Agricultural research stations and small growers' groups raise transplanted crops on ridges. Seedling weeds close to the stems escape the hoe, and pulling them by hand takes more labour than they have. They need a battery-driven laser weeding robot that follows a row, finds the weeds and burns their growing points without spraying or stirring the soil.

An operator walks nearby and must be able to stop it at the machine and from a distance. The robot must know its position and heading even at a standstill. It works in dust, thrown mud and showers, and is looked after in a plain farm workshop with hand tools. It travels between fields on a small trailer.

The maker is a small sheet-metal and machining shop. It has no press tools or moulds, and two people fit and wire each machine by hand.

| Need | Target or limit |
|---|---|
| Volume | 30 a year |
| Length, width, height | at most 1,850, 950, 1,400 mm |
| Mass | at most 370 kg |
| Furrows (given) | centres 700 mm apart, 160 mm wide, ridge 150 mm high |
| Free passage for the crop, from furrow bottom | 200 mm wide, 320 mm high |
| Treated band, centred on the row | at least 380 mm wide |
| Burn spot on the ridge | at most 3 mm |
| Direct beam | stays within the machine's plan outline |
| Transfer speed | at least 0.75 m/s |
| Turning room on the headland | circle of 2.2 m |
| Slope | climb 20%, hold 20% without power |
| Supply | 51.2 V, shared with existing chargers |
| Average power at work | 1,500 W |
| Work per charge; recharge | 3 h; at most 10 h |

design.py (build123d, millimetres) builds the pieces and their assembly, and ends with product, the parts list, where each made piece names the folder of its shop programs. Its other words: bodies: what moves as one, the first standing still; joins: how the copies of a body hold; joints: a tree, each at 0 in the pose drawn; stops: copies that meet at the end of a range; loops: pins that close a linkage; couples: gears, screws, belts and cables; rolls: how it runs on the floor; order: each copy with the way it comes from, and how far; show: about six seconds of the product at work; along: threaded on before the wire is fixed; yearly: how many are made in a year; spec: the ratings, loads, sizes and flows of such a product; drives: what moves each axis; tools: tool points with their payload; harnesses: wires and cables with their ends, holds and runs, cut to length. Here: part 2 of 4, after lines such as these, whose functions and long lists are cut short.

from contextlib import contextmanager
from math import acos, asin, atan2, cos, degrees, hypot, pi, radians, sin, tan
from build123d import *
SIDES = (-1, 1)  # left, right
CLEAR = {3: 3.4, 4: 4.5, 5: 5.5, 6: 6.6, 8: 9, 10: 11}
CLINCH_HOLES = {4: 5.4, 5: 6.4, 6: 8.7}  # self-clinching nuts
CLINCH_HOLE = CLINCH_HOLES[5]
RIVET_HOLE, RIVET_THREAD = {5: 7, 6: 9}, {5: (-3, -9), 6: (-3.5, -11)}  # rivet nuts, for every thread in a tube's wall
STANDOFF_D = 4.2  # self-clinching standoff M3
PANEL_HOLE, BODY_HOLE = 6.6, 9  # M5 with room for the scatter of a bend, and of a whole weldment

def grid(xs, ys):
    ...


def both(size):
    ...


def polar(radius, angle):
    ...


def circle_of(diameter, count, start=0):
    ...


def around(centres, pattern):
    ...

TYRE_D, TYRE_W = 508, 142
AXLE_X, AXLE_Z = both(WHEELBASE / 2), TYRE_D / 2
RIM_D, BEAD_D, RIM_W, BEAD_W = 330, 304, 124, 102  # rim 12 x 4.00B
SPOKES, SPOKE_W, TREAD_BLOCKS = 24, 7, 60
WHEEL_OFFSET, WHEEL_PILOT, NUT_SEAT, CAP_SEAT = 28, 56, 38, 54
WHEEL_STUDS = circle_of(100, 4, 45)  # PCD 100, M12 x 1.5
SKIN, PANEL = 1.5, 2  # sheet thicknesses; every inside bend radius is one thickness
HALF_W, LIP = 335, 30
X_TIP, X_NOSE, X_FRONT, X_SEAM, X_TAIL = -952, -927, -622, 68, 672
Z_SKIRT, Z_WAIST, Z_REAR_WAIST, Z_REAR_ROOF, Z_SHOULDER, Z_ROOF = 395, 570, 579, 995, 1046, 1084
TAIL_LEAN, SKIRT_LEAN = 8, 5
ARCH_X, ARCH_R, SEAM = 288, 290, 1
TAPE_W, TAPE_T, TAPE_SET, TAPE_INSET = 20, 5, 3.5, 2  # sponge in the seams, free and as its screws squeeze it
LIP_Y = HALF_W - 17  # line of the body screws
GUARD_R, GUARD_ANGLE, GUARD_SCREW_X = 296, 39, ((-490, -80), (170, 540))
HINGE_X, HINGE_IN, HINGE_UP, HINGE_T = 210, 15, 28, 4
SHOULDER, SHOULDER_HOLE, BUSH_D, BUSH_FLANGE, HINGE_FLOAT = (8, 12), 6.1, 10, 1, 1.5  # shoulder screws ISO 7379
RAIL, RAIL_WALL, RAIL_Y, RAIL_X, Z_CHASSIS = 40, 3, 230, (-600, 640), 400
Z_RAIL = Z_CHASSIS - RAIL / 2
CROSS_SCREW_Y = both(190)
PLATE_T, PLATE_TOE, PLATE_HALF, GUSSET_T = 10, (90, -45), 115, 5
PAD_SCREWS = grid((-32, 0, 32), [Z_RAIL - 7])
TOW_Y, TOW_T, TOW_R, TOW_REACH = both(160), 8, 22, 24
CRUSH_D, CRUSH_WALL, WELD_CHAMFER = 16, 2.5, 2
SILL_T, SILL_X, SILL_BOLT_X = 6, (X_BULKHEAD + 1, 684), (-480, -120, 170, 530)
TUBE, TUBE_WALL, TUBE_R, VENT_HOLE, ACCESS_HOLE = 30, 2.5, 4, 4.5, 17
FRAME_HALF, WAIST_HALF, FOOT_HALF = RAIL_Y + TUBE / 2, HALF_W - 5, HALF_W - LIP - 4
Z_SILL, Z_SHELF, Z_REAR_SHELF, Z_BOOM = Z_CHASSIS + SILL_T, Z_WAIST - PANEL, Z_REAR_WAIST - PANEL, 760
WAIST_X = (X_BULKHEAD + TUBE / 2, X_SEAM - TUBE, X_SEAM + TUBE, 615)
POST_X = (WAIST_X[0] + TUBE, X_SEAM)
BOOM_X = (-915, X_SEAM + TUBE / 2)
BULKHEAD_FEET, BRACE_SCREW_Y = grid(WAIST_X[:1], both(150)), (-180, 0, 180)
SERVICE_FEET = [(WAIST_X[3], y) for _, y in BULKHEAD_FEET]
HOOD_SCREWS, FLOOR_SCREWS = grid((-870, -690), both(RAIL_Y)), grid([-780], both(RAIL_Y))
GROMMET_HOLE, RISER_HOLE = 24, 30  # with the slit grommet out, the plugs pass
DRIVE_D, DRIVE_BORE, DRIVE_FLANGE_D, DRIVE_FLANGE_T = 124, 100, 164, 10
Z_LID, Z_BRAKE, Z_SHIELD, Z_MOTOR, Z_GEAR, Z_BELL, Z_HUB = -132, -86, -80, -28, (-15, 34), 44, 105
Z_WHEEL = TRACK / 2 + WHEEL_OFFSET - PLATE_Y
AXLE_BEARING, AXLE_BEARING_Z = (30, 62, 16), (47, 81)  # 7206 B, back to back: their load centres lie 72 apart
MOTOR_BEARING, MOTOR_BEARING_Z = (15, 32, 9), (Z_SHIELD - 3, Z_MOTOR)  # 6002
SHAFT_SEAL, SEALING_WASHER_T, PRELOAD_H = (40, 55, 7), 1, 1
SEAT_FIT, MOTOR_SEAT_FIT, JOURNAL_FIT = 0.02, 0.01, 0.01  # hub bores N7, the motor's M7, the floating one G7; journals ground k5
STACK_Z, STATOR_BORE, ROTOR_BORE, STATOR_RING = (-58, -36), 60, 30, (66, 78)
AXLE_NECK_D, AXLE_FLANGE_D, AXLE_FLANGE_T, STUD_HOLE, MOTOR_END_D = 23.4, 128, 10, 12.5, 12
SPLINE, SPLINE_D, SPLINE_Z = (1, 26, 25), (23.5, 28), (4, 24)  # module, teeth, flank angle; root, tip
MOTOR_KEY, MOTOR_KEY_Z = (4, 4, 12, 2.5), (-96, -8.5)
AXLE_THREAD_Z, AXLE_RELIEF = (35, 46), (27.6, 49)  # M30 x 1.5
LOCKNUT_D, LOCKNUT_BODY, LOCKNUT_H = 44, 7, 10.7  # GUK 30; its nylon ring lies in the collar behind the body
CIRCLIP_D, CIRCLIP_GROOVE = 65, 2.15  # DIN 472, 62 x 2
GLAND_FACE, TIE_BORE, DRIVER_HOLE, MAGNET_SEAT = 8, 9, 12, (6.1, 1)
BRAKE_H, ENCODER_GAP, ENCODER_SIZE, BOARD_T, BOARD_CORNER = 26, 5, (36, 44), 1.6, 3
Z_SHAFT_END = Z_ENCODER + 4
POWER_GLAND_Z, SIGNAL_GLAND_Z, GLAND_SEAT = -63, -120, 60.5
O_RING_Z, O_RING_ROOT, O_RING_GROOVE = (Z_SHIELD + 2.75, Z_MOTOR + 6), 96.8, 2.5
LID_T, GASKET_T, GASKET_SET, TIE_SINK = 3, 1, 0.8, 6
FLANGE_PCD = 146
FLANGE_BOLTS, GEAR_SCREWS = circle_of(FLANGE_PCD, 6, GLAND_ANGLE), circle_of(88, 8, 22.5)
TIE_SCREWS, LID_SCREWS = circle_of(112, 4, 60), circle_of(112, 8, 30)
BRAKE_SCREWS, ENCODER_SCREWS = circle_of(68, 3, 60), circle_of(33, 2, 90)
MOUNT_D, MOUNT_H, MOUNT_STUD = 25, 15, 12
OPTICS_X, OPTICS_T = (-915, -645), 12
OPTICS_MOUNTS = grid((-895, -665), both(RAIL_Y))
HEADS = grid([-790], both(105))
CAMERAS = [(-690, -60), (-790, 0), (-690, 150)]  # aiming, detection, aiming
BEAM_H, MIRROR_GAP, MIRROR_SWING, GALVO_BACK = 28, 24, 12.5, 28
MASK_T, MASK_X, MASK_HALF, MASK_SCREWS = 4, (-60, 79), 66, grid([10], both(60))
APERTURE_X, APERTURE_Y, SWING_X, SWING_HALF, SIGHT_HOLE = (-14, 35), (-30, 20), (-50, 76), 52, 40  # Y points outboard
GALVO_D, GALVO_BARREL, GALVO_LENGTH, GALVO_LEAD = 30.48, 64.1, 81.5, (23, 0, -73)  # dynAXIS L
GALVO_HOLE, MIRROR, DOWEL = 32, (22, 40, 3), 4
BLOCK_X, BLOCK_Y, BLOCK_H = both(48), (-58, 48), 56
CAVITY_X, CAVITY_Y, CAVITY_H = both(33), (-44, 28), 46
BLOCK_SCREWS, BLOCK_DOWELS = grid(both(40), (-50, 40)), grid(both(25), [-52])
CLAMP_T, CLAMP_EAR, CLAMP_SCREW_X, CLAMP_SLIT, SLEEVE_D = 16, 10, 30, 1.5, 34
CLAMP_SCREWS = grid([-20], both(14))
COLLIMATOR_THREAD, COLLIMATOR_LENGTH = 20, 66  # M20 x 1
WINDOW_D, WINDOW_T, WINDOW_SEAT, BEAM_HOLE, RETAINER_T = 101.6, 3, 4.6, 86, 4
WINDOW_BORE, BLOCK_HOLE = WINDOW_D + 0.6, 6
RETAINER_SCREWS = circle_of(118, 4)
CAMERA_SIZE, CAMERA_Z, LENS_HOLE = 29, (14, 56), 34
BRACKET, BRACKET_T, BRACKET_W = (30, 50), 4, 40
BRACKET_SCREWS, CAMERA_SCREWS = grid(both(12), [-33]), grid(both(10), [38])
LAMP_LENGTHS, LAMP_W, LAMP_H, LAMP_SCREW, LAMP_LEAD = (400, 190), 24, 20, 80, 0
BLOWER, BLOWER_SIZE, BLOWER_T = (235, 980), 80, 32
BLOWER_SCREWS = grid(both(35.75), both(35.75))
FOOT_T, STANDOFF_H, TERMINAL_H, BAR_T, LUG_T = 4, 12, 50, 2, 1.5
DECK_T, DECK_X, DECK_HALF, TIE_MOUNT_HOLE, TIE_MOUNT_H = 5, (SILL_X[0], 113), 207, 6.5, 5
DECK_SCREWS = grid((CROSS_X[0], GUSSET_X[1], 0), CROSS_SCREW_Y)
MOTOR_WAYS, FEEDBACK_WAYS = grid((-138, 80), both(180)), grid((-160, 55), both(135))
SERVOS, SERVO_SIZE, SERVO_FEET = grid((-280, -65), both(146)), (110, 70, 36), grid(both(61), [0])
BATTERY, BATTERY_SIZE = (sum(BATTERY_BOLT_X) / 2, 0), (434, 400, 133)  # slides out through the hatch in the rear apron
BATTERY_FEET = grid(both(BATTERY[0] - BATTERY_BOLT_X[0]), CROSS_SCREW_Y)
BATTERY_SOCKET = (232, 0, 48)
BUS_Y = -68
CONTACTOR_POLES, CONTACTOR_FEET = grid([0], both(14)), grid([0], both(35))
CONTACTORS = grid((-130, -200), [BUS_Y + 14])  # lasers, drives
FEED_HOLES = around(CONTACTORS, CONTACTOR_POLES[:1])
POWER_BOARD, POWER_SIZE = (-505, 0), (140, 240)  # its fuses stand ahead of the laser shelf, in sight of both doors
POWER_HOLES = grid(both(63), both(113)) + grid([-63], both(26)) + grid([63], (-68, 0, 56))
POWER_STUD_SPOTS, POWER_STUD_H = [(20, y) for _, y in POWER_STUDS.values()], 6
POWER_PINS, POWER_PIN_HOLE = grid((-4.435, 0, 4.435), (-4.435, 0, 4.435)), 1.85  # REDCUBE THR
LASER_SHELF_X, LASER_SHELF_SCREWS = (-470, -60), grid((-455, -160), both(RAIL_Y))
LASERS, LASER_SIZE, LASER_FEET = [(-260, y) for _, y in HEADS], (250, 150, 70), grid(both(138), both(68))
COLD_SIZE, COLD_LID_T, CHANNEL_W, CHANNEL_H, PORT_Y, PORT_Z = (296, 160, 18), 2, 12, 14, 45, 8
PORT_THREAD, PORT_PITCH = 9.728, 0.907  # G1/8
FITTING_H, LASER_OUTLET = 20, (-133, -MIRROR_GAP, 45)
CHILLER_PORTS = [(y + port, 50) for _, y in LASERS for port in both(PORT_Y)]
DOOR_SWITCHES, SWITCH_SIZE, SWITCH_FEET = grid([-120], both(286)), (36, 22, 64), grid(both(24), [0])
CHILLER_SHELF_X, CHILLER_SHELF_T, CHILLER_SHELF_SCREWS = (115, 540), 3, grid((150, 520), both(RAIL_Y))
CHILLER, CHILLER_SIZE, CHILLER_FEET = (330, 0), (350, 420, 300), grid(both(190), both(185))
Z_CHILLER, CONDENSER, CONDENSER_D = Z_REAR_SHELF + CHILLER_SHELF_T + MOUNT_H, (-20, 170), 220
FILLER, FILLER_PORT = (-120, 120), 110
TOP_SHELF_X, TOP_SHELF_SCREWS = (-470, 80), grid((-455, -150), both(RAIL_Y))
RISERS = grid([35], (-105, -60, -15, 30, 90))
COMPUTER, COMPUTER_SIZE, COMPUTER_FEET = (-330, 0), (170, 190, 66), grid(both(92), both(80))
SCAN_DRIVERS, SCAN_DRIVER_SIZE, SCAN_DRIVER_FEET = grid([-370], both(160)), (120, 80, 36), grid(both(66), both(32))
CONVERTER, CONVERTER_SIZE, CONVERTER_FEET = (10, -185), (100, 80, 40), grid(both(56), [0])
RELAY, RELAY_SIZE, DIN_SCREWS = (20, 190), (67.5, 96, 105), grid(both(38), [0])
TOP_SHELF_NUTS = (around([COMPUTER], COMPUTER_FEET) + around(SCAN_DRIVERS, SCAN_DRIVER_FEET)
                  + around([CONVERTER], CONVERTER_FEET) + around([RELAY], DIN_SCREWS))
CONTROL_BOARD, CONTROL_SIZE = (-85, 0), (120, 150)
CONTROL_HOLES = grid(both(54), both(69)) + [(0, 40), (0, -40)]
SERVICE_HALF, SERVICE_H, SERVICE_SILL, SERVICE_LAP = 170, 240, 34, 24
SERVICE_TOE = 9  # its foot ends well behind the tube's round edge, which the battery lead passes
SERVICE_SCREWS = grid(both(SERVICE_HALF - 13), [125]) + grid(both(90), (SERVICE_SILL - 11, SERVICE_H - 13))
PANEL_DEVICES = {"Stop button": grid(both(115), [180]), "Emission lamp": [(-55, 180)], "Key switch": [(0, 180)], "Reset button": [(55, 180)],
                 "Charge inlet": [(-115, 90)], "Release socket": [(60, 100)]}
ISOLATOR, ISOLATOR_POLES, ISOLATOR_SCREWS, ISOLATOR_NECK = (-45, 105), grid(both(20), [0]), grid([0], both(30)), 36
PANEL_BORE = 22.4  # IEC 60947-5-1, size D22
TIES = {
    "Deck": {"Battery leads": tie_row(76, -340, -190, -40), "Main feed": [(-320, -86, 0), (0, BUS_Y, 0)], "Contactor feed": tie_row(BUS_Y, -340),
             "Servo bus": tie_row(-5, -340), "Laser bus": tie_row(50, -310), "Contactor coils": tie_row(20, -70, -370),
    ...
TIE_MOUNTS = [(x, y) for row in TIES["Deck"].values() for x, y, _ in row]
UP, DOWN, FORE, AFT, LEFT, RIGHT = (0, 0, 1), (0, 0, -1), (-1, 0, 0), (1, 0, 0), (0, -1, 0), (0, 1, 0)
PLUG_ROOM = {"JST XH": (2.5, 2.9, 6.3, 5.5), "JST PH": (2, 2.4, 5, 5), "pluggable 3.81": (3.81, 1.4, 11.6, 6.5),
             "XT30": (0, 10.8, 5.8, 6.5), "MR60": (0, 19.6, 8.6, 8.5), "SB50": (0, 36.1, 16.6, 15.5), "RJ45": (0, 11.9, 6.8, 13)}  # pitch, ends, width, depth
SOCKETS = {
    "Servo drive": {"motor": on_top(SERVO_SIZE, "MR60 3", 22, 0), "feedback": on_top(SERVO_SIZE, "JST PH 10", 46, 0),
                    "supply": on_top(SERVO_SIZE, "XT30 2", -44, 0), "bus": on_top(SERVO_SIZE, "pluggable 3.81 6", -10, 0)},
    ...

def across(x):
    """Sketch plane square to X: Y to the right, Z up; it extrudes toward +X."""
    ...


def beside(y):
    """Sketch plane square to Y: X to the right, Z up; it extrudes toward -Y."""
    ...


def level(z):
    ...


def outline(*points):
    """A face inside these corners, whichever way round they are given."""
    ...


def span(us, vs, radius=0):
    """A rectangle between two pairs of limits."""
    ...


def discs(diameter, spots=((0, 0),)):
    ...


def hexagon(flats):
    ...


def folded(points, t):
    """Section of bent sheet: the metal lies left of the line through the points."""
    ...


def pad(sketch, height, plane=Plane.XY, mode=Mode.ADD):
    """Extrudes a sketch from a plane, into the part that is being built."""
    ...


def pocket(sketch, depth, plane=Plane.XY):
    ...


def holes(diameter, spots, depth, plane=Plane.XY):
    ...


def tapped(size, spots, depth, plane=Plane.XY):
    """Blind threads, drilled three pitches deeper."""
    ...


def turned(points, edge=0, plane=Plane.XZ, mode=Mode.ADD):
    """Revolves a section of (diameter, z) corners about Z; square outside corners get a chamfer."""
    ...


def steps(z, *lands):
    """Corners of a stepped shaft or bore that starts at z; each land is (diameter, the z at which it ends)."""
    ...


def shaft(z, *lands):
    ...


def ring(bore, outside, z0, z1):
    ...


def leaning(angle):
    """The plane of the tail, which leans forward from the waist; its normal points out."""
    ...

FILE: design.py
# ---------------------------------------------------------------- wheels; Z points outboard from the tyre's middle
def make_tyre():
    r, w, bead, lip = TYRE_D / 2, TYRE_W / 2, BEAD_D / 2, RIM_D / 2
    with BuildPart() as tyre:
        with BuildSketch(Plane.XZ):
            with BuildLine():
                Polyline((lip, BEAD_W / 2 - 10), (bead, BEAD_W / 2 - 10), (bead, BEAD_W / 2), (lip + 1, BEAD_W / 2), (lip + 2, w - 12))
                ThreePointArc((lip + 2, w - 12), (r - 55, w), (r - 23, w - 9))
                ThreePointArc((r - 23, w - 9), (r - 13, w - 17), (r - 7, w - 28))
                RadiusArc((r - 7, w - 28), (r, 0), 136)
                Line((r, 0), (r - 13, 0))
                Line((r - 13, 0), (r - 21, w - 30))
                ThreePointArc((r - 21, w - 30), (r - 55, w - 7), (lip, BEAD_W / 2 - 10))
            make_face()
            with Locations((r, 11), (r - 3, 31)):
                Rectangle(12, 5, mode=Mode.SUBTRACT)
            mirror(about=Plane.XZ)
        revolve(axis=Axis.Z)
        shoulders = [Location((0, 0, side * (w - 16)), (0, -side * 38, 0)) for side in SIDES]
        with PolarLocations(r - 12, TREAD_BLOCKS, 3), Locations(*shoulders):  # grooves between the shoulder blocks
            Box(12, 7, 44, mode=Mode.SUBTRACT)
    return tyre.part


def make_wheel():
    half, seat = RIM_W / 2, BEAD_W / 2
    barrel = [(RIM_D, half), (RIM_D, seat), (BEAD_D, seat), (BEAD_D, 26), (272, 14), (272, -10), (BEAD_D, -26),
              (BEAD_D, -seat), (RIM_D, -seat), (RIM_D, -half), (312, -half), (294, -seat), (294, -29),
              (262, -13), (262, 17), (290, 29), (294, seat + 3), (308, seat + 4), (312, half)]
    with BuildPart() as spoke:
        with BuildSketch(Plane.XZ):
            with BuildLine():
                ThreePointArc((32, CAP_SEAT - 3), (88, 60), (148, 40))
                Polyline((148, 40), (148, 30), (95, 40), (32, 32), (32, CAP_SEAT - 3))
            make_face()
        extrude(amount=SPOKE_W / 2, both=True)
    with BuildPart() as wheel:
        turned(barrel, 2)
        turned([(0, WHEEL_OFFSET), (132, WHEEL_OFFSET), (128, 47), (70, 50), (68, CAP_SEAT), (0, CAP_SEAT)])
        with PolarLocations(0, SPOKES, 180 / SPOKES):
            add(spoke.part)
        holes(WHEEL_PILOT + 0.1, [(0, 0)], half)
        holes(WHEEL_PILOT + 2, [(0, 0)], -4, level(CAP_SEAT - 9.9))  # groove for the cap's barbs
        holes(13, WHEEL_STUDS, half)
        holes(28, WHEEL_STUDS, half, level(NUT_SEAT))
        pad(discs(8), 26, Plane((143, 0, 26), z_dir=(-1, 0, 2)))  # valve
    return wheel.part


def make_hub_cap():
    with BuildPart() as cap:
        turned([(0, 26), (54, 26), (62, 4), (62, 0), (WHEEL_PILOT, 0), (WHEEL_PILOT, -10), (WHEEL_PILOT + 1, -10), (55, -13),
                (53, -13), (53, 0), (48, 22), (0, 22)])
        fillet(cap.edges().group_by(Axis.Z)[-1], 5)
        with Locations((0, 0, -7)), PolarLocations(WHEEL_PILOT / 2, 6):  # six springy legs
            Box(10, 18, 14, mode=Mode.SUBTRACT)
    return cap.part


def make_wheel_nut():
    with BuildPart() as nut:
        pad(hexagon(17), 14)
        turned([(0, 0), (21, 0), (21, 3), (16, 3), (16, 17), (9, 21), (0, 21)])
        holes(12, [(0, 0)], 16)
    return nut.part


def make_wheel_stud():
    with BuildPart() as stud:
        turned(shaft(-4, (18, 0), (STUD_HOLE + 0.04, 9), (12, 33)), 0.2)
    return stud.part


# ---------------------------------------------------------------- chassis and upper frame
def box_tube(length, plane, size=TUBE, wall=TUBE_WALL):
    pad(span(both(size / 2), both(size / 2), TUBE_R), length, plane)
    pocket(span(both(size / 2 - wall), both(size / 2 - wall), TUBE_R - wall), length, plane)


def stations(spots):
    """The places along a member of screws that stand in pairs across the robot."""
    return [(x, 0) for x, y in spots if y > 0]


def tie_slots(piece, depth):
    with BuildSketch() as slots:
        with Locations(*[Location((x, y, 0), (0, 0, turn)) for ties in TIES[piece].values() for x, y, turn in ties]), GridLocations(0, 10, 1, 2):
            SlotOverall(8, 4)
    pocket(slots.sketch, depth)


def make_rail():
    (x0, x1), half = RAIL_X, RAIL / 2
    with BuildPart() as rail:
        box_tube(x1 - x0, across(x0), RAIL, RAIL_WALL)
        for x, run in ((x0, RAIL), (x1, -RAIL)):  # mitred ends ride over the crop
            pocket(outline((x, half), (x, -half), (x + run, -half)), RAIL, beside(half))
        with Locations(level(half), Plane((0, 0, -half), x_dir=AFT, z_dir=DOWN)), Locations(*grid(SILL_BOLT_X, [0])):
            CounterSinkHole(CRUSH_D / 2, CRUSH_D / 2 + WELD_CHAMFER, half, 90)
        holes(RIVET_HOLE[6], around([(0, -Z_RAIL)], PAD_SCREWS), RAIL, beside(half))
    return rail.part


def make_crush_tube():
    """Carries a frame bolt's clamping force through the rail."""
    with BuildPart() as tube:
        pad(discs(CRUSH_D), RAIL)
        holes(CRUSH_D - 2 * CRUSH_WALL, [(0, 0)], RAIL)
    return tube.part


def make_cross_member():
    length = 2 * RAIL_Y - RAIL
    with BuildPart() as member:
        box_tube(length, beside(length / 2), RAIL, RAIL_WALL)
        holes(RIVET_HOLE[6], grid([0], CROSS_SCREW_Y), -RAIL_WALL, level(RAIL / 2))
    return member.part


def make_drive_plate():
    """A fork, open below: a drive drops out whole, with its glands and cables."""
    seat, side = (DRIVE_D + 1) / 2, [PLATE_TOE, (PLATE_HALF, 90), (PLATE_HALF, Z_CHASSIS - AXLE_Z - 8)]
    with BuildPart() as plate:
        with BuildSketch() as shape:
            add(outline(*side, *[(-x, y) for x, y in side[::-1]]))
            Circle(seat, mode=Mode.SUBTRACT)
            add(span(both(seat), (-seat, 0)), mode=Mode.SUBTRACT)
            corners = shape.vertices().group_by(Axis.Y)
            fillet(corners[0] + corners[-1], 6)
        extrude(amount=PLATE_T)
        holes(8, circle_of(FLANGE_PCD, 6)[:4], PLATE_T)
    return plate.part


def make_gusset():
    with BuildPart() as gusset:
        pad(outline((6, 0), (85, 0), (85, -8), (8, -70), (0, -70), (0, -6)), GUSSET_T, level(-GUSSET_T / 2))
    return gusset.part


def make_tow_lug():
    """For towing and lashing; it takes a 16 mm shackle pin."""
    with BuildPart() as lug:
        pad(span((0, TOW_REACH), both(TOW_R)), TOW_T)
        pad(discs(2 * TOW_R, [(TOW_REACH, 0)]), TOW_T)
        holes(20, [(TOW_REACH, 0)], TOW_T)
    return lug.part


def make_sill_seal():
    with BuildPart() as strip:  # squeezed to 3 between a sill and the floor
        pad(span(SILL_X, both(2)), DECK_T)
    return strip.part


def make_sill():
    with BuildPart() as sill:
        pad(span(SILL_X, both(RAIL / 2)), SILL_T)
        holes(CLEAR[10], grid(SILL_BOLT_X, [0]), SILL_T)
    return sill.part


def vented_post(length):
    with BuildPart() as post:
        box_tube(length, Plane.XY)
        holes(VENT_HOLE, [(0, 25)], -TUBE_WALL, across(TUBE / 2))
    return post.part


def make_post():
    return vented_post(Z_BOOM - Z_SILL)


def make_rear_post():
    return vented_post(Z_REAR_SHELF - TUBE - Z_SILL)


def make_skirt_stay():
    """Backs the ends of both skirts between the wheels; the upper one closes the gap between two waist tubes."""
    with BuildPart() as stay:
        box_tube(HALF_W - PANEL - 1 - FRAME_HALF, Plane.XY)
    return stay.part


def make_waist_tube():
    spots = grid([0], both(LIP_Y))
    with BuildPart() as tube:
        box_tube(2 * WAIST_HALF, beside(WAIST_HALF))
        holes(BODY_HOLE, spots, -TUBE_WALL, level(TUBE / 2))
        holes(ACCESS_HOLE, spots, TUBE_WALL, level(-TUBE / 2))  # heads and washers pass, and bear on the upper wall
        holes(RIVET_HOLE[5], [(0, y) for _, y in BULKHEAD_FEET], -TUBE_WALL, level(TUBE / 2))
    return tube.part


def waist_rail(x0, x1, guard_screws, shelf_screws):
    with BuildPart() as rail:
        box_tube(x1 - x0 - TUBE, across(x0 + TUBE / 2))
        holes(RIVET_HOLE[5], stations(shelf_screws), -TUBE_WALL, level(TUBE / 2))
        holes(RIVET_HOLE[5], grid(guard_screws, [0]), TUBE, beside(TUBE / 2))
    return rail.part


def make_front_waist_rail():
    return waist_rail(POST_X[0], POST_X[1] - TUBE, GUARD_SCREW_X[0], LASER_SHELF_SCREWS)


def make_rear_waist_rail():
    return waist_rail(*WAIST_X[2:], GUARD_SCREW_X[1], CHILLER_SHELF_SCREWS)


def make_brace():
    with BuildPart() as brace:
        box_tube(2 * FRAME_HALF, beside(FRAME_HALF))
        holes(RIVET_HOLE[5], grid(BRACE_SCREW_Y, [0]), TUBE_WALL, across(-TUBE / 2))
    return brace.part


def make_boom():
    with BuildPart() as boom:
        box_tube(BOOM_X[1] - BOOM_X[0], across(BOOM_X[0]))
        holes(RIVET_HOLE[6], stations(OPTICS_MOUNTS), -TUBE_WALL, level(TUBE / 2))
        holes(RIVET_HOLE[5], stations(TOP_SHELF_SCREWS), -TUBE_WALL, level(TUBE / 2))
        holes(RIVET_HOLE[5], stations(HOOD_SCREWS + FLOOR_SCREWS), TUBE_WALL, level(-TUBE / 2))
    return boom.part


def make_deck():
    """Also the heat spreader of the servo drives."""
    with BuildPart() as deck:
        pad(span(DECK_X, both(DECK_HALF), 6), DECK_T)
        holes(CLEAR[6], DECK_SCREWS, DECK_T)
        holes(GROMMET_HOLE, MOTOR_WAYS + FEEDBACK_WAYS, DECK_T)
        holes(4, around(SERVOS, SERVO_FEET) + around(CONTACTORS, CONTACTOR_FEET), DECK_T)
        holes(STANDOFF_D, around([POWER_BOARD], POWER_HOLES), DECK_T)
        holes(TIE_MOUNT_HOLE, TIE_MOUNTS, DECK_T)
    return deck.part


def make_battery_tray():
    x0, x1 = DECK_X[1] + SEAM, X_TAIL + (Z_REAR_WAIST - Z_CHASSIS - PANEL) * tan(radians(SKIRT_LEAN))
    with BuildPart() as tray:
        pad(folded([(-DECK_HALF, 30), (-DECK_HALF, 0), (DECK_HALF, 0), (DECK_HALF, 30)], PANEL), x1 - x0, across(x0))
        holes(CLEAR[6], around([BATTERY], BATTERY_FEET), PANEL)
    return tray.part


def make_laser_shelf():
    x, y = DOOR_SWITCHES[1]
    with BuildPart() as shelf:
        pad(span(LASER_SHELF_X, both(FRAME_HALF), 6), DECK_T)
        pad(span((x - 36, x + 36), both(y + 14), 6), DECK_T)
        holes(CLEAR[5], LASER_SHELF_SCREWS, DECK_T)
        holes(5, around(LASERS, LASER_FEET), DECK_T)
        holes(4, around(DOOR_SWITCHES, SWITCH_FEET), DECK_T)
        tie_slots("Laser shelf", DECK_T)
    return shelf.part


def make_chiller_shelf():
    with BuildPart() as shelf:
        pad(span(CHILLER_SHELF_X, both(FRAME_HALF), 6), CHILLER_SHELF_T)
        holes(CLEAR[5], CHILLER_SHELF_SCREWS, CHILLER_SHELF_T)
        holes(CLINCH_HOLES[6], around([CHILLER], CHILLER_FEET), CHILLER_SHELF_T)
        tie_slots("Chiller shelf", CHILLER_SHELF_T)
    return shelf.part


def make_electronics_shelf():
    with BuildPart() as shelf:
        pad(span(TOP_SHELF_X, both(FRAME_HALF), 6), PANEL)
        holes(CLEAR[5], TOP_SHELF_SCREWS, PANEL)
        holes(RISER_HOLE, RISERS, PANEL)
        holes(CLINCH_HOLES[4], TOP_SHELF_NUTS, PANEL)
        holes(STANDOFF_D, around([CONTROL_BOARD], CONTROL_HOLES), PANEL)
        tie_slots("Electronics shelf", PANEL)
    return shelf.part


def service_face():
    """Where the buttons sit, just inside the rear wall."""
    return leaning(TAIL_LEAN).offset(-SKIN - TAPE_SET)


def make_service_panel():
    face = service_face()
    top = face.from_local_coords((0, SERVICE_H))
    corner = top.X + (top.Z - Z_REAR_SHELF) * tan(radians(TAIL_LEAN))
    with BuildPart() as panel:
        pad(folded([(WAIST_X[3] - SERVICE_TOE, Z_REAR_SHELF), (corner, Z_REAR_SHELF), (top.X, top.Z)], PANEL), 2 * SERVICE_HALF, beside(SERVICE_HALF))
        holes(BODY_HOLE, SERVICE_FEET, PANEL, level(Z_REAR_SHELF))
        holes(CLINCH_HOLE, SERVICE_SCREWS, -PANEL, face)
        holes(PANEL_BORE, [spot for spots in PANEL_DEVICES.values() for spot in spots], -PANEL, face)
        holes(ISOLATOR_NECK + 0.5, [ISOLATOR], -PANEL, face)
        holes(CLEAR[4], around([ISOLATOR], ISOLATOR_SCREWS), -PANEL, face)
    return panel.part


# ---------------------------------------------------------------- wheel drive
def key_seat(key, diameter, z):
    width, _, length, depth = key
    with BuildSketch() as seat:
        SlotOverall(length, width, rotation=90)
    pocket(Pos(0, z) * seat.sketch, -depth, across(diameter / 2))


def keyed_bore(key, diameter, z0, z1):
    width, height, _, depth = key
    holes(diameter + 0.02, [(0, 0)], z1 - z0, level(z0))
    pocket(span((0, diameter / 2 + height - depth + 0.3), both(width / 2 + 0.01)), z1 - z0, level(z0))


def spline(root, tip, play=0):
    """The section of the axle's spline, with involute flanks."""
    module, teeth, angle = SPLINE
    pressure = lambda d: acos(module * teeth * cos(radians(angle)) / d)
    involute = lambda d: tan(pressure(d)) - pressure(d)
    half = lambda d: degrees((pi / 2 + play / module) / teeth + involute(module * teeth) - involute(d))
    with BuildSketch() as tooth:
        with BuildLine():
            flanks = [ThreePointArc(*(polar(d / 2, side * half(d)) for d in (module * (teeth - 2), module * teeth, tip))) for side in SIDES]
            Line(*(flank @ 1 for flank in flanks))
            Polyline(flanks[0] @ 0, *(flank @ 0 - (module, 0) for flank in flanks), flanks[1] @ 0)
        make_face()
    with BuildSketch() as section:
        Circle(root / 2)
        with PolarLocations(0, teeth):
            add(tooth.sketch)
    return section.sketch


def o_ring_groove(z):
    turned(ring(O_RING_ROOT, DRIVE_BORE + 1, z - O_RING_GROOVE / 2, z + O_RING_GROOVE / 2), mode=Mode.SUBTRACT)


def gland_port(thread, z):
    holes(thread + GLAND_FACE, [(0, z)], DRIVE_D, across(GLAND_SEAT))
    holes(thread, [(0, z)], DRIVE_D, across(DRIVE_BORE / 2 - 3))


def make_hub_housing():
    seat, clip, shoulder = AXLE_BEARING[1] - SEAT_FIT, AXLE_BEARING_Z[0], AXLE_BEARING_Z[1] + AXLE_BEARING[2]
    outside = steps(Z_MOTOR, (DRIVE_D, 0), (DRIVE_FLANGE_D, DRIVE_FLANGE_T), (DRIVE_D - 6, Z_BELL), (76, Z_HUB))
    bore = steps(Z_MOTOR, (DRIVE_BORE, Z_GEAR[1]), (seat, shoulder), (SHAFT_SEAL[1], Z_HUB))
    with BuildPart() as housing:
        turned(outside + bore[::-1], 0.8)
        turned(ring(seat - 1, CIRCLIP_D, clip - CIRCLIP_GROOVE, clip), mode=Mode.SUBTRACT)
        holes(CLEAR[8], FLANGE_BOLTS, DRIVE_FLANGE_T)  # each corner uses its upper four
        holes(CLEAR[6], GEAR_SCREWS, Z_BELL - Z_GEAR[1], level(Z_GEAR[1]))
        tapped(5, TIE_SCREWS, 14, level(Z_MOTOR))
    return housing.part


def make_motor_housing():
    outside = steps(Z_SHIELD, (DRIVE_D, Z_MOTOR), (DRIVE_BORE - 0.05, Z_GEAR[0] - 1))
    bore = steps(Z_SHIELD, (DRIVE_BORE, STACK_Z[1]), (DRIVE_BORE - 4, Z_MOTOR), (MOTOR_BEARING[1] - MOTOR_SEAT_FIT, Z_MOTOR + MOTOR_BEARING[2]),
                 (27, Z_GEAR[0] - 1))
    with BuildPart() as housing:
        turned(outside + bore[::-1], 0.6)
        o_ring_groove(O_RING_Z[1])
        holes(CLEAR[5], TIE_SCREWS, Z_MOTOR - Z_SHIELD, level(Z_SHIELD))
        gland_port(16, POWER_GLAND_Z)
    return housing.part


def make_brake_housing():
    face = MOTOR_BEARING_Z[0] + MOTOR_BEARING[2]
    outside = steps(Z_LID, (DRIVE_D, Z_SHIELD), (DRIVE_BORE - 0.05, face))
    bore = steps(Z_LID, (DRIVE_BORE, Z_BRAKE), (27, MOTOR_BEARING_Z[0] - PRELOAD_H), (MOTOR_BEARING[1] + SEAT_FIT, face))
    with BuildPart() as housing:
        turned(outside + bore[::-1], 0.6)
        o_ring_groove(O_RING_Z[0])
        holes(CLEAR[5], TIE_SCREWS, Z_SHIELD - Z_LID, level(Z_LID))
        holes(TIE_BORE, TIE_SCREWS, TIE_SINK, level(Z_LID))
        tapped(4, LID_SCREWS, 10, level(Z_LID))
        holes(4, BRAKE_SCREWS, face - Z_BRAKE, level(Z_BRAKE))
        gland_port(12, SIGNAL_GLAND_Z)
    return housing.part


def make_axle():
    seat, flange_z = AXLE_BEARING[0], Z_WHEEL - AXLE_FLANGE_T
    with BuildPart() as axle:
        turned(shaft(SPLINE_Z[0], (SPLINE_D[1], SPLINE_Z[1]), (AXLE_NECK_D, AXLE_THREAD_Z[0]), (seat, AXLE_THREAD_Z[1]), AXLE_RELIEF,
                     (seat + JOURNAL_FIT, AXLE_BEARING_Z[1] + AXLE_BEARING[2]), (SHAFT_SEAL[0], flange_z),
                     (AXLE_FLANGE_D, Z_WHEEL), (WHEEL_PILOT, Z_WHEEL + 10)), 1)
        holes(STUD_HOLE, WHEEL_STUDS, AXLE_FLANGE_T, level(flange_z))
        holes(DRIVER_HOLE, GEAR_SCREWS, AXLE_FLANGE_T, level(flange_z))  # ways for the reducer's screws and their driver
        pad(discs(SPLINE_D[1]), -2, level(SPLINE_Z[1]))  # the neck is plunged square
        pocket(discs(seat) - spline(SPLINE_D[0], SPLINE_D[1] + 0.2), SPLINE_Z[1])  # the hob runs out in the neck
    return axle.part


def bearing_spacer(bore, outside):
    """Inner and outer are ground to one length, so that the locknut sets the bearings' own light preload."""
    with BuildPart() as spacer:
        turned(ring(bore, outside, 0, AXLE_BEARING_Z[1] - AXLE_BEARING_Z[0] - AXLE_BEARING[2]), 0.5)
    return spacer.part


def make_bearing_spacer():
    return bearing_spacer(AXLE_BEARING[0] + 0.2, 38)


def make_outer_spacer():
    return bearing_spacer(53, AXLE_BEARING[1] - 0.2)


def make_motor_shaft():
    seat = MOTOR_BEARING[0] + JOURNAL_FIT
    with BuildPart() as spindle:
        turned(shaft(Z_SHAFT_END, (MOTOR_END_D, Z_BRAKE), (seat, MOTOR_BEARING_Z[0] + MOTOR_BEARING[2]), (20, STACK_Z[0] - 2),
                     (ROTOR_BORE - 0.04, STACK_Z[1]), (34, STACK_Z[1] + 4), (20, Z_MOTOR), (seat, Z_GEAR[0] - 2), (MOTOR_END_D, 0)), 0.5)
        for z in MOTOR_KEY_Z:
            key_seat(MOTOR_KEY, MOTOR_END_D, z)
        holes(MAGNET_SEAT[0], [(0, 0)], MAGNET_SEAT[1], level(Z_SHAFT_END))
    return spindle.part


def make_drive_lid():
    with BuildPart() as lid:
        pad(discs(DRIVE_D), LID_T)
        holes(CLEAR[4], LID_SCREWS, LID_T)
    return lid.part


def make_lid_gasket():
    with BuildPart() as gasket:
        pad(discs(DRIVE_D), GASKET_T)
        holes(DRIVE_BORE, [(0, 0)], GASKET_T)
        holes(CLEAR[4], LID_SCREWS, GASKET_T)
    return gasket.part


def make_encoder_spacer():
    with BuildPart() as spacer:
        pad(discs(ENCODER_SIZE[1] + 2), ENCODER_GAP)
        holes(22, [(0, 0)], ENCODER_GAP)
        holes(3.6, ENCODER_SCREWS, ENCODER_GAP)
    return spacer.part


def bare_board(size, spots, pins=()):
    with BuildPart() as board:
        pad(span(both(size[0] / 2), both(size[1] / 2), BOARD_CORNER), BOARD_T)
        holes(3.2, spots, BOARD_T)
        if pins:
            holes(POWER_PIN_HOLE, pins, BOARD_T)
    return board.part


def make_encoder_board():
    return bare_board(ENCODER_SIZE, ENCODER_SCREWS)


def make_motor_stator():
    z0, z1 = STACK_Z
    with BuildPart() as stator:
        turned(ring(STATOR_BORE, DRIVE_BORE - 0.04, z0, z1), 0.5)
        with Locations((0, 0, (z0 + z1) / 2)):
            with PolarLocations(38.5, 12, 15):  # tooth coils
                Box(14, 13, z1 - z0 + 12)
            with PolarLocations(STATOR_BORE / 2, 12):
                Box(2, 1.5, z1 - z0, mode=Mode.SUBTRACT)
        turned(ring(*STATOR_RING, z0 - 9, z0 - 1))  # connection ring; its three leads fold back beside it while the stator goes in
    return stator.part


def make_motor_rotor():
    with BuildPart() as rotor:
        turned(ring(ROTOR_BORE, STATOR_BORE - 1.4, *STACK_Z), 0.5)
        with Locations((0, 0, sum(STACK_Z) / 2)), PolarLocations(STATOR_BORE / 2, 14):  # seven pole pairs, the most that the encoder commutates
            Box(7, 1.5, 30, mode=Mode.SUBTRACT)
    return rotor.part


def make_reducer_case():
    with BuildPart() as case:
        turned([(DRIVE_BORE - 0.04, z) for z in Z_GEAR] + steps(Z_GEAR[1], (51, 22), (73, -11.5), (27, Z_GEAR[0])), 0.6)
        holes(6, GEAR_SCREWS, -13, level(Z_GEAR[1]))
    return case.part


def make_reducer_carrier():
    with BuildPart() as carrier:
        turned(shaft(-11, (72, 21.5), (50, Z_GEAR[1])))
        turned(shaft(-11, (26.4, 1.5)), mode=Mode.SUBTRACT)  # without the planets round the sun
        pocket(spline(SPLINE_D[0] + 1, SPLINE_D[1] + 0.3, 0.06), Z_GEAR[1], level(3))
    return carrier.part


def make_reducer_sun():
    with BuildPart() as sun:
        turned(shaft(Z_GEAR[0], (26, 1)))
        keyed_bore(MOTOR_KEY, MOTOR_END_D, Z_GEAR[0], 1)
    return sun.part


def make_brake_body():
    with BuildPart() as brake:
        turned([(80, 0), (80, -BRAKE_H)] + steps(-BRAKE_H, (16, -18), (25, -9), (57, -3), (25, 0)), 0.5)
        holes(CLEAR[4], BRAKE_SCREWS, -BRAKE_H)
        holes(3, ENCODER_SCREWS, 7, level(-BRAKE_H))
    return brake.part


def make_brake_disc():
    with BuildPart() as disc:
        turned(shaft(-17, (24, -8.8), (56, -3.2)))
        keyed_bore(MOTOR_KEY, MOTOR_END_D, -17, 0)
    return disc.part


def make_locknut():
    with BuildPart() as nut:
        turned([(AXLE_BEARING[0], 0), (38, 0), *steps(2, (LOCKNUT_D, LOCKNUT_BODY), (38, LOCKNUT_H)), (AXLE_BEARING[0], LOCKNUT_H)])
        with PolarLocations(LOCKNUT_D / 2, 4):
            Box(5, 5, 2 * LOCKNUT_BODY, mode=Mode.SUBTRACT)
    return nut.part


def make_circlip():
    with BuildPart() as clip:
        pad(discs(CIRCLIP_D), 2)
        holes(56, [(1, 0)], 2)
        pocket(span((0, 40), both(7)), 2)
    return clip.part


# ---------------------------------------------------------------- optics and cooling
def galvo_seats():
    """The two clamp seats of a scanner block; Z runs out along the galvanometer, X toward its lead."""
    return (Plane((0, -MIRROR_GAP, BLOCK_H), x_dir=AFT, z_dir=UP), Plane((BLOCK_X[0], 0, BEAM_H), x_dir=UP, z_dir=FORE))


def make_optical_plate():
    with BuildPart() as plate:
        pad(span(OPTICS_X, both(FRAME_HALF), 8), -OPTICS_T)
        holes(BEAM_HOLE, HEADS, -OPTICS_T)
        holes(WINDOW_BORE, HEADS, WINDOW_SEAT, level(-OPTICS_T))
        holes(LENS_HOLE, CAMERAS, -OPTICS_T)
        holes(CLEAR[6], OPTICS_MOUNTS, -OPTICS_T)
        holes(5, around(HEADS, BLOCK_SCREWS), -OPTICS_T)
        holes(DOWEL - 0.02, around(HEADS, BLOCK_DOWELS), -OPTICS_T)
        holes(4, around(HEADS, RETAINER_SCREWS) + around(CAMERAS, BRACKET_SCREWS), -OPTICS_T)
    return plate.part


def make_scanner_block():
    with BuildPart() as block:
        pad(span(BLOCK_X, BLOCK_Y, 3), BLOCK_H)
        pocket(span(CAVITY_X, CAVITY_Y, 10), CAVITY_H)
        for seat in galvo_seats():
            holes(GALVO_HOLE, [(0, 0)], -20, seat)
            holes(4, CLAMP_SCREWS, -20, seat)
        holes(COLLIMATOR_THREAD, [(-MIRROR_GAP, BEAM_H)], -20, across(BLOCK_X[1]))
        holes(BLOCK_HOLE, BLOCK_SCREWS, BLOCK_H)
        holes(DOWEL + 0.02, BLOCK_DOWELS, 8)
        holes(DOWEL - 0.2, BLOCK_DOWELS, 10)
    return block.part


def clamp_shape():
    with BuildSketch() as shape:
        Circle(23)
        add(span((-26, 0), both(20), 4))
        add(span((0, CLAMP_SCREW_X + 6), both(CLAMP_EAR), 2))
        fillet([v for v in shape.vertices() if abs(hypot(v.X, v.Y) - 23) < 0.01], 5.5)
    return shape.sketch

def make_galvo_clamp():
    screw = [(CLAMP_SCREW_X, CLAMP_T / 2)]
    with BuildPart() as clamp:
        pad(clamp_shape(), CLAMP_T)
        holes(SLEEVE_D, [(0, 0)], CLAMP_T)
        holes(CLEAR[4], CLAMP_SCREWS, CLAMP_T)
        holes(CLEAR[4], screw, CLAMP_EAR, beside(CLAMP_EAR))
        holes(4, screw, CLAMP_EAR, beside(0))
        pocket(span((0, 2 * CLAMP_SCREW_X), both(CLAMP_SLIT / 2)), CLAMP_T)
    return clamp.part


def make_galvo_sleeve():
    """Insulates the galvanometer's barrel from the machine."""
    with BuildPart() as sleeve:
        turned(steps(0, (SLEEVE_D - 0.04, CLAMP_T + 0.5), (38, CLAMP_T + 3)) + [(GALVO_D + 0.04, z) for z in (CLAMP_T + 3, 0)], 0.4)
    return sleeve.part


def make_galvo_stator():
    with BuildPart() as stator:
        turned(shaft(-GALVO_LENGTH, (38, -GALVO_BARREL), (GALVO_D, 0)), 0.8)
        pad(discs(10, [(0, GALVO_LEAD[2])]), GALVO_LEAD[0], across(0))
        turned(shaft(-62, (7.03, -52.05), (13, -9.95), (7.03, 0)), mode=Mode.SUBTRACT)
    return stator.part


def make_galvo_rotor():
    root = GALVO_BACK - MIRROR[1] / 2
    with BuildPart() as rotor:
        turned(shaft(-61, (6.99, -52), (12, -10), (6.99, 3), (9, root + 3)))
        pocket(span(both(6), both(MIRROR[2] / 2 + 0.03)), 3, level(root))
    return rotor.part


def make_scan_mirror():
    width, length, thickness = MIRROR
    with BuildPart() as glass:
        with BuildSketch(Plane.XZ) as shape:
            Rectangle(width, length)
            chamfer(shape.vertices(), 5)
        extrude(amount=thickness / 2, both=True)
    return glass.part


def make_collimator():
    with BuildPart() as cell:
        turned(shaft(-10, (COLLIMATOR_THREAD, 0), (28, 40), (22, COLLIMATOR_LENGTH - 8), (9, COLLIMATOR_LENGTH)), 0.6)
        holes(15, [(0, 0)], 12, level(-10))
    return cell.part


def make_window():
    with BuildPart() as window:
        turned(shaft(0, (WINDOW_D, WINDOW_T)), 0.3)
    return window.part


def make_window_retainer():
    with BuildPart() as retainer:
        pad(discs(132), RETAINER_T)
        holes(96, [(0, 0)], RETAINER_T)
        holes(CLEAR[4], RETAINER_SCREWS, RETAINER_T)
    return retainer.part


def make_beam_mask():
    with BuildPart() as mask:
        pad(span(MASK_X, both(MASK_HALF), 4), MASK_T)
        pocket(span(APERTURE_X, APERTURE_Y, 4), MASK_T)
        holes(4, MASK_SCREWS, MASK_T)
    return mask.part


def make_camera_bracket():
    face, (foot, upright) = -CAMERA_SIZE / 2, BRACKET
    with BuildPart() as bracket:
        pad(span(both(BRACKET_W / 2), (face - foot, face)), BRACKET_T)
        pad(span(both(BRACKET_W / 2), (face - BRACKET_T, face)), upright)
        holes(CLEAR[4], BRACKET_SCREWS, BRACKET_T)
        holes(CLEAR[3], CAMERA_SCREWS, BRACKET_T, beside(face))
    return bracket.part


def make_camera():
    half = CAMERA_SIZE / 2
    with BuildPart() as camera:
        pad(span(both(half), both(half), 2), CAMERA_Z[1] - CAMERA_Z[0], level(CAMERA_Z[0]))
        turned(shaft(-24, (28, 8), (25.4, CAMERA_Z[0])), 0.6)  # lens on its C-mount
        holes(22, [(0, 0)], 3, level(-24))
        holes(3, CAMERA_SCREWS, -5, beside(-half))
        sockets("Camera")
    return camera.part


def lamp_bar(length):
    with BuildPart() as lamp:
        pad(span(both(length / 2), both(LAMP_W / 2), 2), -LAMP_H)
        pocket(span(both(length / 2 - 6), both(LAMP_W / 2 - 4), 2), 1.5, level(-LAMP_H))
        holes(4, grid(both(LAMP_SCREW), [0]), -8)
        sockets("Long lamp")
    return lamp.part


def make_long_lamp():
    return lamp_bar(LAMP_LENGTHS[0])


def make_short_lamp():
    return lamp_bar(LAMP_LENGTHS[1])


def make_blower():
    half = BLOWER_SIZE / 2
    with BuildPart() as blower:
        pad(span(both(half), both(half), 4), BLOWER_T)
        holes(BLOWER_SIZE - 6, [(0, 0)], BLOWER_T)
        pad(discs(34), BLOWER_T - 4)
        with Locations((0, 0, BLOWER_T / 2)), PolarLocations(27, 7):
            Box(23, 18, 1.5, rotation=(40, 0, 0))
        with Locations((0, 0, BLOWER_T - 1)), GridLocations(6, 0, 12, 1):  # finger guard
            Box(1.5, BLOWER_SIZE - 2, 2)
        holes(4, BLOWER_SCREWS, 10)
    return blower.part


def make_cold_plate():
    """Four passes of water under a laser; the lid closes them from below."""
    (length, width, height), turn, lane = COLD_SIZE, COLD_SIZE[0] / 2 - 20, PORT_Y / 3
    with BuildPart() as plate:
        pad(span(both(length / 2), both(width / 2), 4), height)
        with BuildSketch() as channel:
            with GridLocations(0, 2 * lane, 1, 4):
                Rectangle(2 * turn + CHANNEL_W, CHANNEL_W)
            with Locations((-turn, -2 * lane), (turn, 0), (-turn, 2 * lane)):
                Rectangle(CHANNEL_W, 2 * lane)
            fillet(channel.vertices(), 5.5)
        extrude(amount=CHANNEL_H, mode=Mode.SUBTRACT)
        holes(PORT_THREAD, grid(both(PORT_Y), [PORT_Z]), -20, across(length / 2))
        holes(CLEAR[5], LASER_FEET, height)
    return plate.part


def make_cold_plate_lid():
    with BuildPart() as lid:
        pad(span(both(COLD_SIZE[0] / 2), both(COLD_SIZE[1] / 2), 4), COLD_LID_T)
        holes(CLEAR[5], LASER_FEET, COLD_LID_T)
    return lid.part


def make_hose_fitting():
    with BuildPart() as fitting:
        turned(shaft(-7, (PORT_THREAD, 0), (13, FITTING_H)), 0.5)
        pad(hexagon(13), 7)
        holes(5.5, [(0, 0)], -2 * FITTING_H, level(FITTING_H))
    return fitting.part


def make_rubber_mount():
    with BuildPart() as mount:
        turned(shaft(-MOUNT_STUD, (6, 0), (MOUNT_D, MOUNT_H)), 0.5)
        holes(6, [(0, 0)], -11, level(MOUNT_H))
    return mount.part


# ---------------------------------------------------------------- electrical equipment
def sockets(unit):
    for plug, mouth, out, row in SOCKETS[unit].values():
        family = next(name for name in PLUG_ROOM if plug.startswith(name))
        pitch, ends, width, depth = PLUG_ROOM[family]
        length = ends + pitch * int(plug[len(family):] or 0)
        pocket(span(both(length / 2), both(width / 2)), -depth, Plane(mouth, x_dir=row, z_dir=out))


def foot_plate(feet, screw):
    pad(span(both(max(x for x, _ in feet) + 1.5 * screw), both(max(y for _, y in feet) + 1.5 * screw), 2), FOOT_T)
    holes(CLEAR[screw], feet, FOOT_T)


def cased(unit, size, feet, screw=4):
    pad(span(both(size[0] / 2), both(size[1] / 2), 3), size[2])
    foot_plate(feet, screw)
    sockets(unit)


def make_battery():
    """Its front forks slide under two screw heads, and its rear foot is screwed down."""
    length, width, height = BATTERY_SIZE
    with BuildPart() as battery:
        pad(span(both(length / 2), both(width / 2), 3), height)
        for x, y in BATTERY_FEET[:2]:
            pad(outline((x - 12, 0), (x - 12, 8), (x - 4, SHOULDER[1] - 0.1), (0, SHOULDER[1] - 0.1), (0, 0)), 20, beside(y + 10))
            pocket(Pos(x, y) * span((-13, 5), both(SHOULDER[0] / 2 + 0.5)), SHOULDER[1])
        pad(span((0, BATTERY_FEET[2][0] + 9), both(width / 2), 2), FOOT_T)
        holes(CLEAR[6], BATTERY_FEET[2:], FOOT_T)
        pad(span((0, BATTERY_SOCKET[0] + 16), both(60), 3), BATTERY_SOCKET[2])
        for y in both(120):  # handles
            pad(Pos(length / 2, y) * (span(both(45), both(56), 12) - span(both(35), both(46), 4)), 14, level(height / 2))
        sockets("Battery")
        mouth = Plane(BATTERY_SOCKET)
        pad(span(both(9), both(0.75)), -16, mouth)  # the wall between the SB50's poles
        for y in both(8):  # its contacts
            pad(span(both(1), (y - 3, y + 3)), -13, mouth.offset(-3))
    return battery.part


def make_servo_drive():
    with BuildPart() as servo:
        cased("Servo drive", SERVO_SIZE, SERVO_FEET)
    return servo.part


def make_isolator():
    """Z points out through the service panel."""
    with BuildPart() as switch:
        pad(span(both(34), both(38), 4), -TERMINAL_H)
        turned(shaft(0, (ISOLATOR_NECK, 12)))
        pad(span(both(5), both(ISOLATOR_NECK / 2 - 1), 4), 32)
        holes(7, [(0, 22)], 10, across(-5))  # for a padlock
        holes(4, ISOLATOR_SCREWS, -9)
        pad(discs(8, ISOLATOR_POLES), -TERMINAL_H - 14)
        pad(span(both(1.5), both(20)), -TERMINAL_H - 16)  # barrier between the poles
    return switch.part


def make_contactor():
    with BuildPart() as contactor:
        turned(shaft(0, (56, TERMINAL_H)), 2)
        pad(span((10, 26), (0, 30)), 14, level(23))
        foot_plate(CONTACTOR_FEET, 4)
        pad(discs(8, CONTACTOR_POLES), TERMINAL_H + 14)
        sockets("Contactor")
    return contactor.part


def make_feed_bar():
    with BuildPart() as bar:
        pad(span((min(FEED_HOLES)[0] - 11, max(FEED_HOLES)[0] + 11), (BUS_Y - 9, BUS_Y + 9), 4), BAR_T)
        holes(CLEAR[8], FEED_HOLES, BAR_T)
    return bar.part


def make_power_board():
    return bare_board(POWER_SIZE, POWER_HOLES, around(POWER_STUD_SPOTS, POWER_PINS))


def make_power_stud():
    """The lug is clamped on its brass body, and nine soldered pins take the current into the board."""
    with BuildPart() as stud:
        pad(span(both(5.5), both(5.5)), POWER_STUD_H)
        pad(discs(POWER_PIN_HOLE - 0.15, POWER_PINS), -2.5)
        pad(discs(5), POWER_STUD_H + 10)
    return stud.part


def make_control_board():
    return bare_board(CONTROL_SIZE, CONTROL_HOLES)


def make_laser_source():
    with BuildPart() as laser:
        cased("Laser source", LASER_SIZE, LASER_FEET, 5)
        pad(discs(9, [LASER_OUTLET[1:]]), 10, across(LASER_OUTLET[0]))
    return laser.part


def make_chiller():
    length, width, height = CHILLER_SIZE
    with BuildPart() as chiller:
        cased("Chiller", CHILLER_SIZE, CHILLER_FEET, 6)
        for side in SIDES:  # condenser air, in line with the two vents
            holes(CONDENSER_D, [CONDENSER], side * 15, beside(side * width / 2))
        pad(discs(13, CHILLER_PORTS), -FITTING_H, across(-length / 2))
        holes(5.5, CHILLER_PORTS, -FITTING_H, across(-length / 2))
        pad(discs(44, [FILLER]), height + 14)  # filler cap
    return chiller.part


def make_computer():
    with BuildPart() as computer:
        cased("Computer", COMPUTER_SIZE, COMPUTER_FEET)
        with Locations((0, 0, COMPUTER_SIZE[2])), GridLocations(10, 0, 12, 1):
            Box(6, COMPUTER_SIZE[1], 28, mode=Mode.SUBTRACT)
    return computer.part


def make_scanner_driver():
    with BuildPart() as driver:
        cased("Scanner driver", SCAN_DRIVER_SIZE, SCAN_DRIVER_FEET)
    return driver.part


def make_converter():
    with BuildPart() as converter:
        cased("Converter", CONVERTER_SIZE, CONVERTER_FEET)
    return converter.part


def make_door_switch():
    with BuildPart() as switch:
        cased("Door switch", SWITCH_SIZE, SWITCH_FEET)
    return switch.part


def make_door_magnet():
    with BuildPart() as magnet:
        pad(span(both(18), both(10), 3), 40)  # ends 4.5 from its switch
    return magnet.part


def make_din_rail():
    half = [(13.5, 0), (13.5, 6.5), (17.5, 6.5), (17.5, 7.5), (12.5, 7.5), (12.5, 1)]  # EN 60715, 35 x 7.5
    with BuildPart() as rail:
        pad(outline(*half, *[(-y, z) for y, z in half[::-1]]), 96, across(-48))
        holes(CLEAR[4], DIN_SCREWS, 1)
    return rail.part


def make_safety_relay():
    length, width, height = RELAY_SIZE
    with BuildPart() as relay:
        pad(span(both(length / 2), both(width / 2)), height, level(4))
        pocket(outline((-17.9, 4), (-17, 6.4), (-17.6, 6.4), (-17.6, 7.5), (17.6, 7.5), (17.6, 6.4), (17, 6.4), (17.9, 4)), length, across(-length / 2))
        pad(discs(9), 6, level(height + 4))  # aerial socket
        sockets("Safety relay")
    return relay.part


def panel_device(unit, *head):
    """A 22 mm device with its contacts behind the panel."""
    turned(shaft(-40, (21, -16), (22, 0), *head), 0.3)
    sockets(unit)


def make_stop_button():
    with BuildPart() as button:
        panel_device("Stop button", (30, 10), (20, 18), (40, 32))
        fillet(button.edges().group_by(Axis.Z)[-1], 0.3)
    return button.part


def make_key_switch():
    with BuildPart() as switch:
        panel_device("Key switch", (30, 12))
        pad(span(both(1.2), both(10)), 36)
    return switch.part


def make_emission_lamp():
    with BuildPart() as lamp:
        panel_device("Emission lamp", (30, 5), (25, 16))
    return lamp.part


def make_reset_button():
    with BuildPart() as button:
        panel_device("Reset button", (30, 10), (22, 13))
    return button.part


def make_release_socket():
    """24 V from a tractor or a pack lifts all four brakes, so that a dead robot can be rolled."""
    with BuildPart() as socket:
        panel_device("Release socket", (30, 4), (20, 16))
        holes(3, grid(both(3.5), [0]), -10, level(16))
    return socket.part


def make_charge_inlet():
    with BuildPart() as inlet:
        panel_device("Charge inlet", (32, 4), (27, 18))
        holes(5, grid(both(5), [0]), -12, level(18))
    return inlet.part


# ---------------------------------------------------------------- standard parts
CAP_HEAD, HEX_KEY = {3: 5.5, 4: 7, 5: 8.5, 6: 10, 8: 13}, {3: 2.5, 4: 3, 5: 4, 6: 5, 8: 6}


def make_cap_screw(size, length):
    with BuildPart() as screw:
        turned(shaft(-length, (size, 0), (CAP_HEAD[size], size)), 0.3)
        pocket(hexagon(HEX_KEY[size]), -0.55 * size, level(size))
    return screw.part


def make_button_screw(length, washer=0):
    head = [(9.5, 0), (9.5, 0.4), (7.6, 1.8), (4.2, 2.75), (0, 2.75)]
    with BuildPart() as screw:
        turned([(0, -length), (5, -length), (5, washer), *((d, z + washer) for d, z in head)])
        if washer:
            pad(discs(15), washer)
        pocket(hexagon(3), -2, level(2.75 + washer))
    return screw.part


def make_shoulder_screw():
    with BuildPart() as screw:
        turned(shaft(-11, (6, 0), (SHOULDER[0] - 0.02, SHOULDER[1]), (13, SHOULDER[1] + 5.5)), 0.2)
        pocket(hexagon(4), -3.3, level(SHOULDER[1] + 5.5))
    return screw.part


def make_hinge_bush():
    with BuildPart() as bush:
        turned(shaft(-HINGE_T, (BUSH_D, 0), (15, BUSH_FLANGE)))
        holes(SHOULDER[0] + 0.05, [(0, 0)], -2 * HINGE_T, level(BUSH_FLANGE))
    return bush.part


def make_tie_mount():
    with BuildPart() as mount:
        turned(shaft(-DECK_T, (TIE_MOUNT_HOLE, 0), (14, 1.5)))  # without the ribs on its foot
        pad(span(both(5), both(3)), TIE_MOUNT_H)
        pocket(span(both(3), (1.5, 3.5)), 6, beside(3))
    return mount.part


def make_frame_bolt():
    with BuildPart() as bolt:
        turned(shaft(-65, (10, 1)), 0.6)
        pad(hexagon(16), 6.4)
    return bolt.part


def make_nut(size, flats, height, collar=0):
    with BuildPart() as nut:
        pad(hexagon(flats), height)
        pad(discs(flats - 1), height + collar)
        holes(size, [(0, 0)], height + collar)
    return nut.part


def make_ring(bore, outside, height, edge=0):
    with BuildPart() as part:
        turned(ring(bore, outside, 0, height), edge)
    return part.part


def ball_track(bore, outside, width, play=0):  # the balls as one plain ring
    return ring(bore + 0.3 * (outside - bore), bore + 0.7 * (outside - bore) + 2 * play, width / 4 - play, 3 * width / 4 + play)


def make_inner_ring(bore, outside, width):
    with BuildPart() as race:
        turned(ring(bore, bore + 0.32 * (outside - bore), 0, width), 0.3)
        turned(ball_track(bore, outside, width))
    return race.part


def make_outer_ring(bore, outside, width):
    with BuildPart() as race:
        turned(ring(bore + 0.32 * (outside - bore) + 0.06, outside, 0, width), 0.3)
        turned(ball_track(bore, outside, width, 0.03), mode=Mode.SUBTRACT)
    return race.part


def make_clinch_nut(size, body, height):
    with BuildPart() as nut:
        turned(steps(-0.9, (CLINCH_HOLES[size], 0), (body, height)) + [(size, height), (size, -0.9)])
    return nut.part


def make_rivet_nut(size):
    start, end = RIVET_THREAD[size]
    with BuildPart() as nut:  # without its flush head and the bulge behind the wall
        turned(steps(0, (size + 0.8, start), (size, end)) + steps(end, (RIVET_HOLE[size], 0)))
    return nut.part


def make_key(width, height, length, _):
    with BuildPart() as key:
        with BuildSketch(Plane.YZ):
            SlotOverall(length, width, rotation=90)
        extrude(amount=height)
    return key.part


def make_o_ring(bore, cord):
    with BuildPart() as seal:
        Torus((bore + cord) / 2, cord / 2)
    return seal.part


def make_gland(thread, height, cable):
    with BuildPart() as gland:
        turned(shaft(-8, (thread, 5.5), (thread + 5, height)), 0.8)
        pad(hexagon(thread + 3), 3.5)
        turned(shaft(-8, (thread - 4, height - 10), (cable, height)), mode=Mode.SUBTRACT)
    return gland.part


def make_grommet(bore, hole, sheet):
    with BuildPart() as grommet:
        turned(steps(-2, (hole + 3, 0), (hole, sheet), (hole + 5, sheet + 2)) + [(bore, sheet + 2), (bore, -2)], 0.6)
    return grommet.part


# ---------------------------------------------------------------- where each copy sits, in the order of assembly
PLACES, BODIES, JOINS, ORDER = {}, {"body": []}, [], []
JOINTS, LOOPS, COUPLES, DRIVES, STOPS, ROLLING = [], [], [], [], [], []
FLIP = Rot(180, 0, 0)
benches = [ORDER]


def rounded(vector):
    return [round(v, 4) + 0 for v in vector]


def place_of(copy):
    piece, _, number = copy.rpartition("-")
    return PLACES[piece][int(number) - 1]


def point(place, local=(0, 0, 0)):
    return rounded((place * Pos(local)).position)


def heading(place, local=UP):
    return rounded((place * Pos(local)).position - place.position)


def lift(z):
    return Pos(0, 0, z)


def facing(origin, z_dir, x_dir=AFT):
    return Plane(origin, x_dir=x_dir, z_dir=z_dir).location


def at(spots, z=0, frame=Location(), turn=Location()):
    return [frame * Pos(x, y, z) * turn for x, y in spots]


def new_copy(piece, place, body):
    PLACES.setdefault(piece, []).append(place)
    copy = f"{piece}-{len(PLACES[piece])}"
    if body:
        BODIES.setdefault(body, []).append(copy)
    return copy


def put(piece, places, way=UP, travel=30, body=None, then=None, **joined):
    """Fits copies, each from the given way in its own coordinates and on by the move then; weld=[...], press=[...] and so on join them."""
    copies, moves = [], {}
    for place in places if isinstance(places, list) else [places]:
        copies.append(new_copy(piece, place, body))
        moves.setdefault(tuple(heading(place, way)), []).append(copies[-1])
    benches[-1].extend({"put": some, **({"path": [[travel * v for v in move], list(then)]} if then else {"from": list(move), "travel": travel})}
                       for move, some in moves.items())
    JOINS.extend([copy, other, kind] for kind, others in joined.items() for other in others for copy in copies)
    return copies


def put_unit(place, way, travel, *parts):
    """Fits the parts of one bought unit together; each is (piece, body) or (piece, body, its turn in the unit)."""
    copies = [new_copy(piece, place * turn[0] if turn else place, body) for piece, body, *turn in parts]
    benches[-1].append({"put": copies, "from": heading(place, way), "travel": travel})
    return copies


def by_way_of(*moves, **more):
    """The last step follows these moves, from its place outward."""
    benches[-1][-1] = {"put": benches[-1][-1]["put"], "path": [list(move) for move in moves], **more}


@contextmanager
def aside(name, way, travel):
    """What is put inside this block is built on a bench, and then fitted as one."""
    benches.append([])
    yield
    built = benches.pop()
    benches[-1] += [{"group": name, "steps": built}, {"put": ["@" + name], "from": list(way), "travel": travel}]


def screws(size, length, places, body=None, then=None):
    """Every screw that has no locknut goes in with medium threadlocker."""
    return put(f"Screw M{size}x{length}", places, travel=length + 2, body=body, then=then)
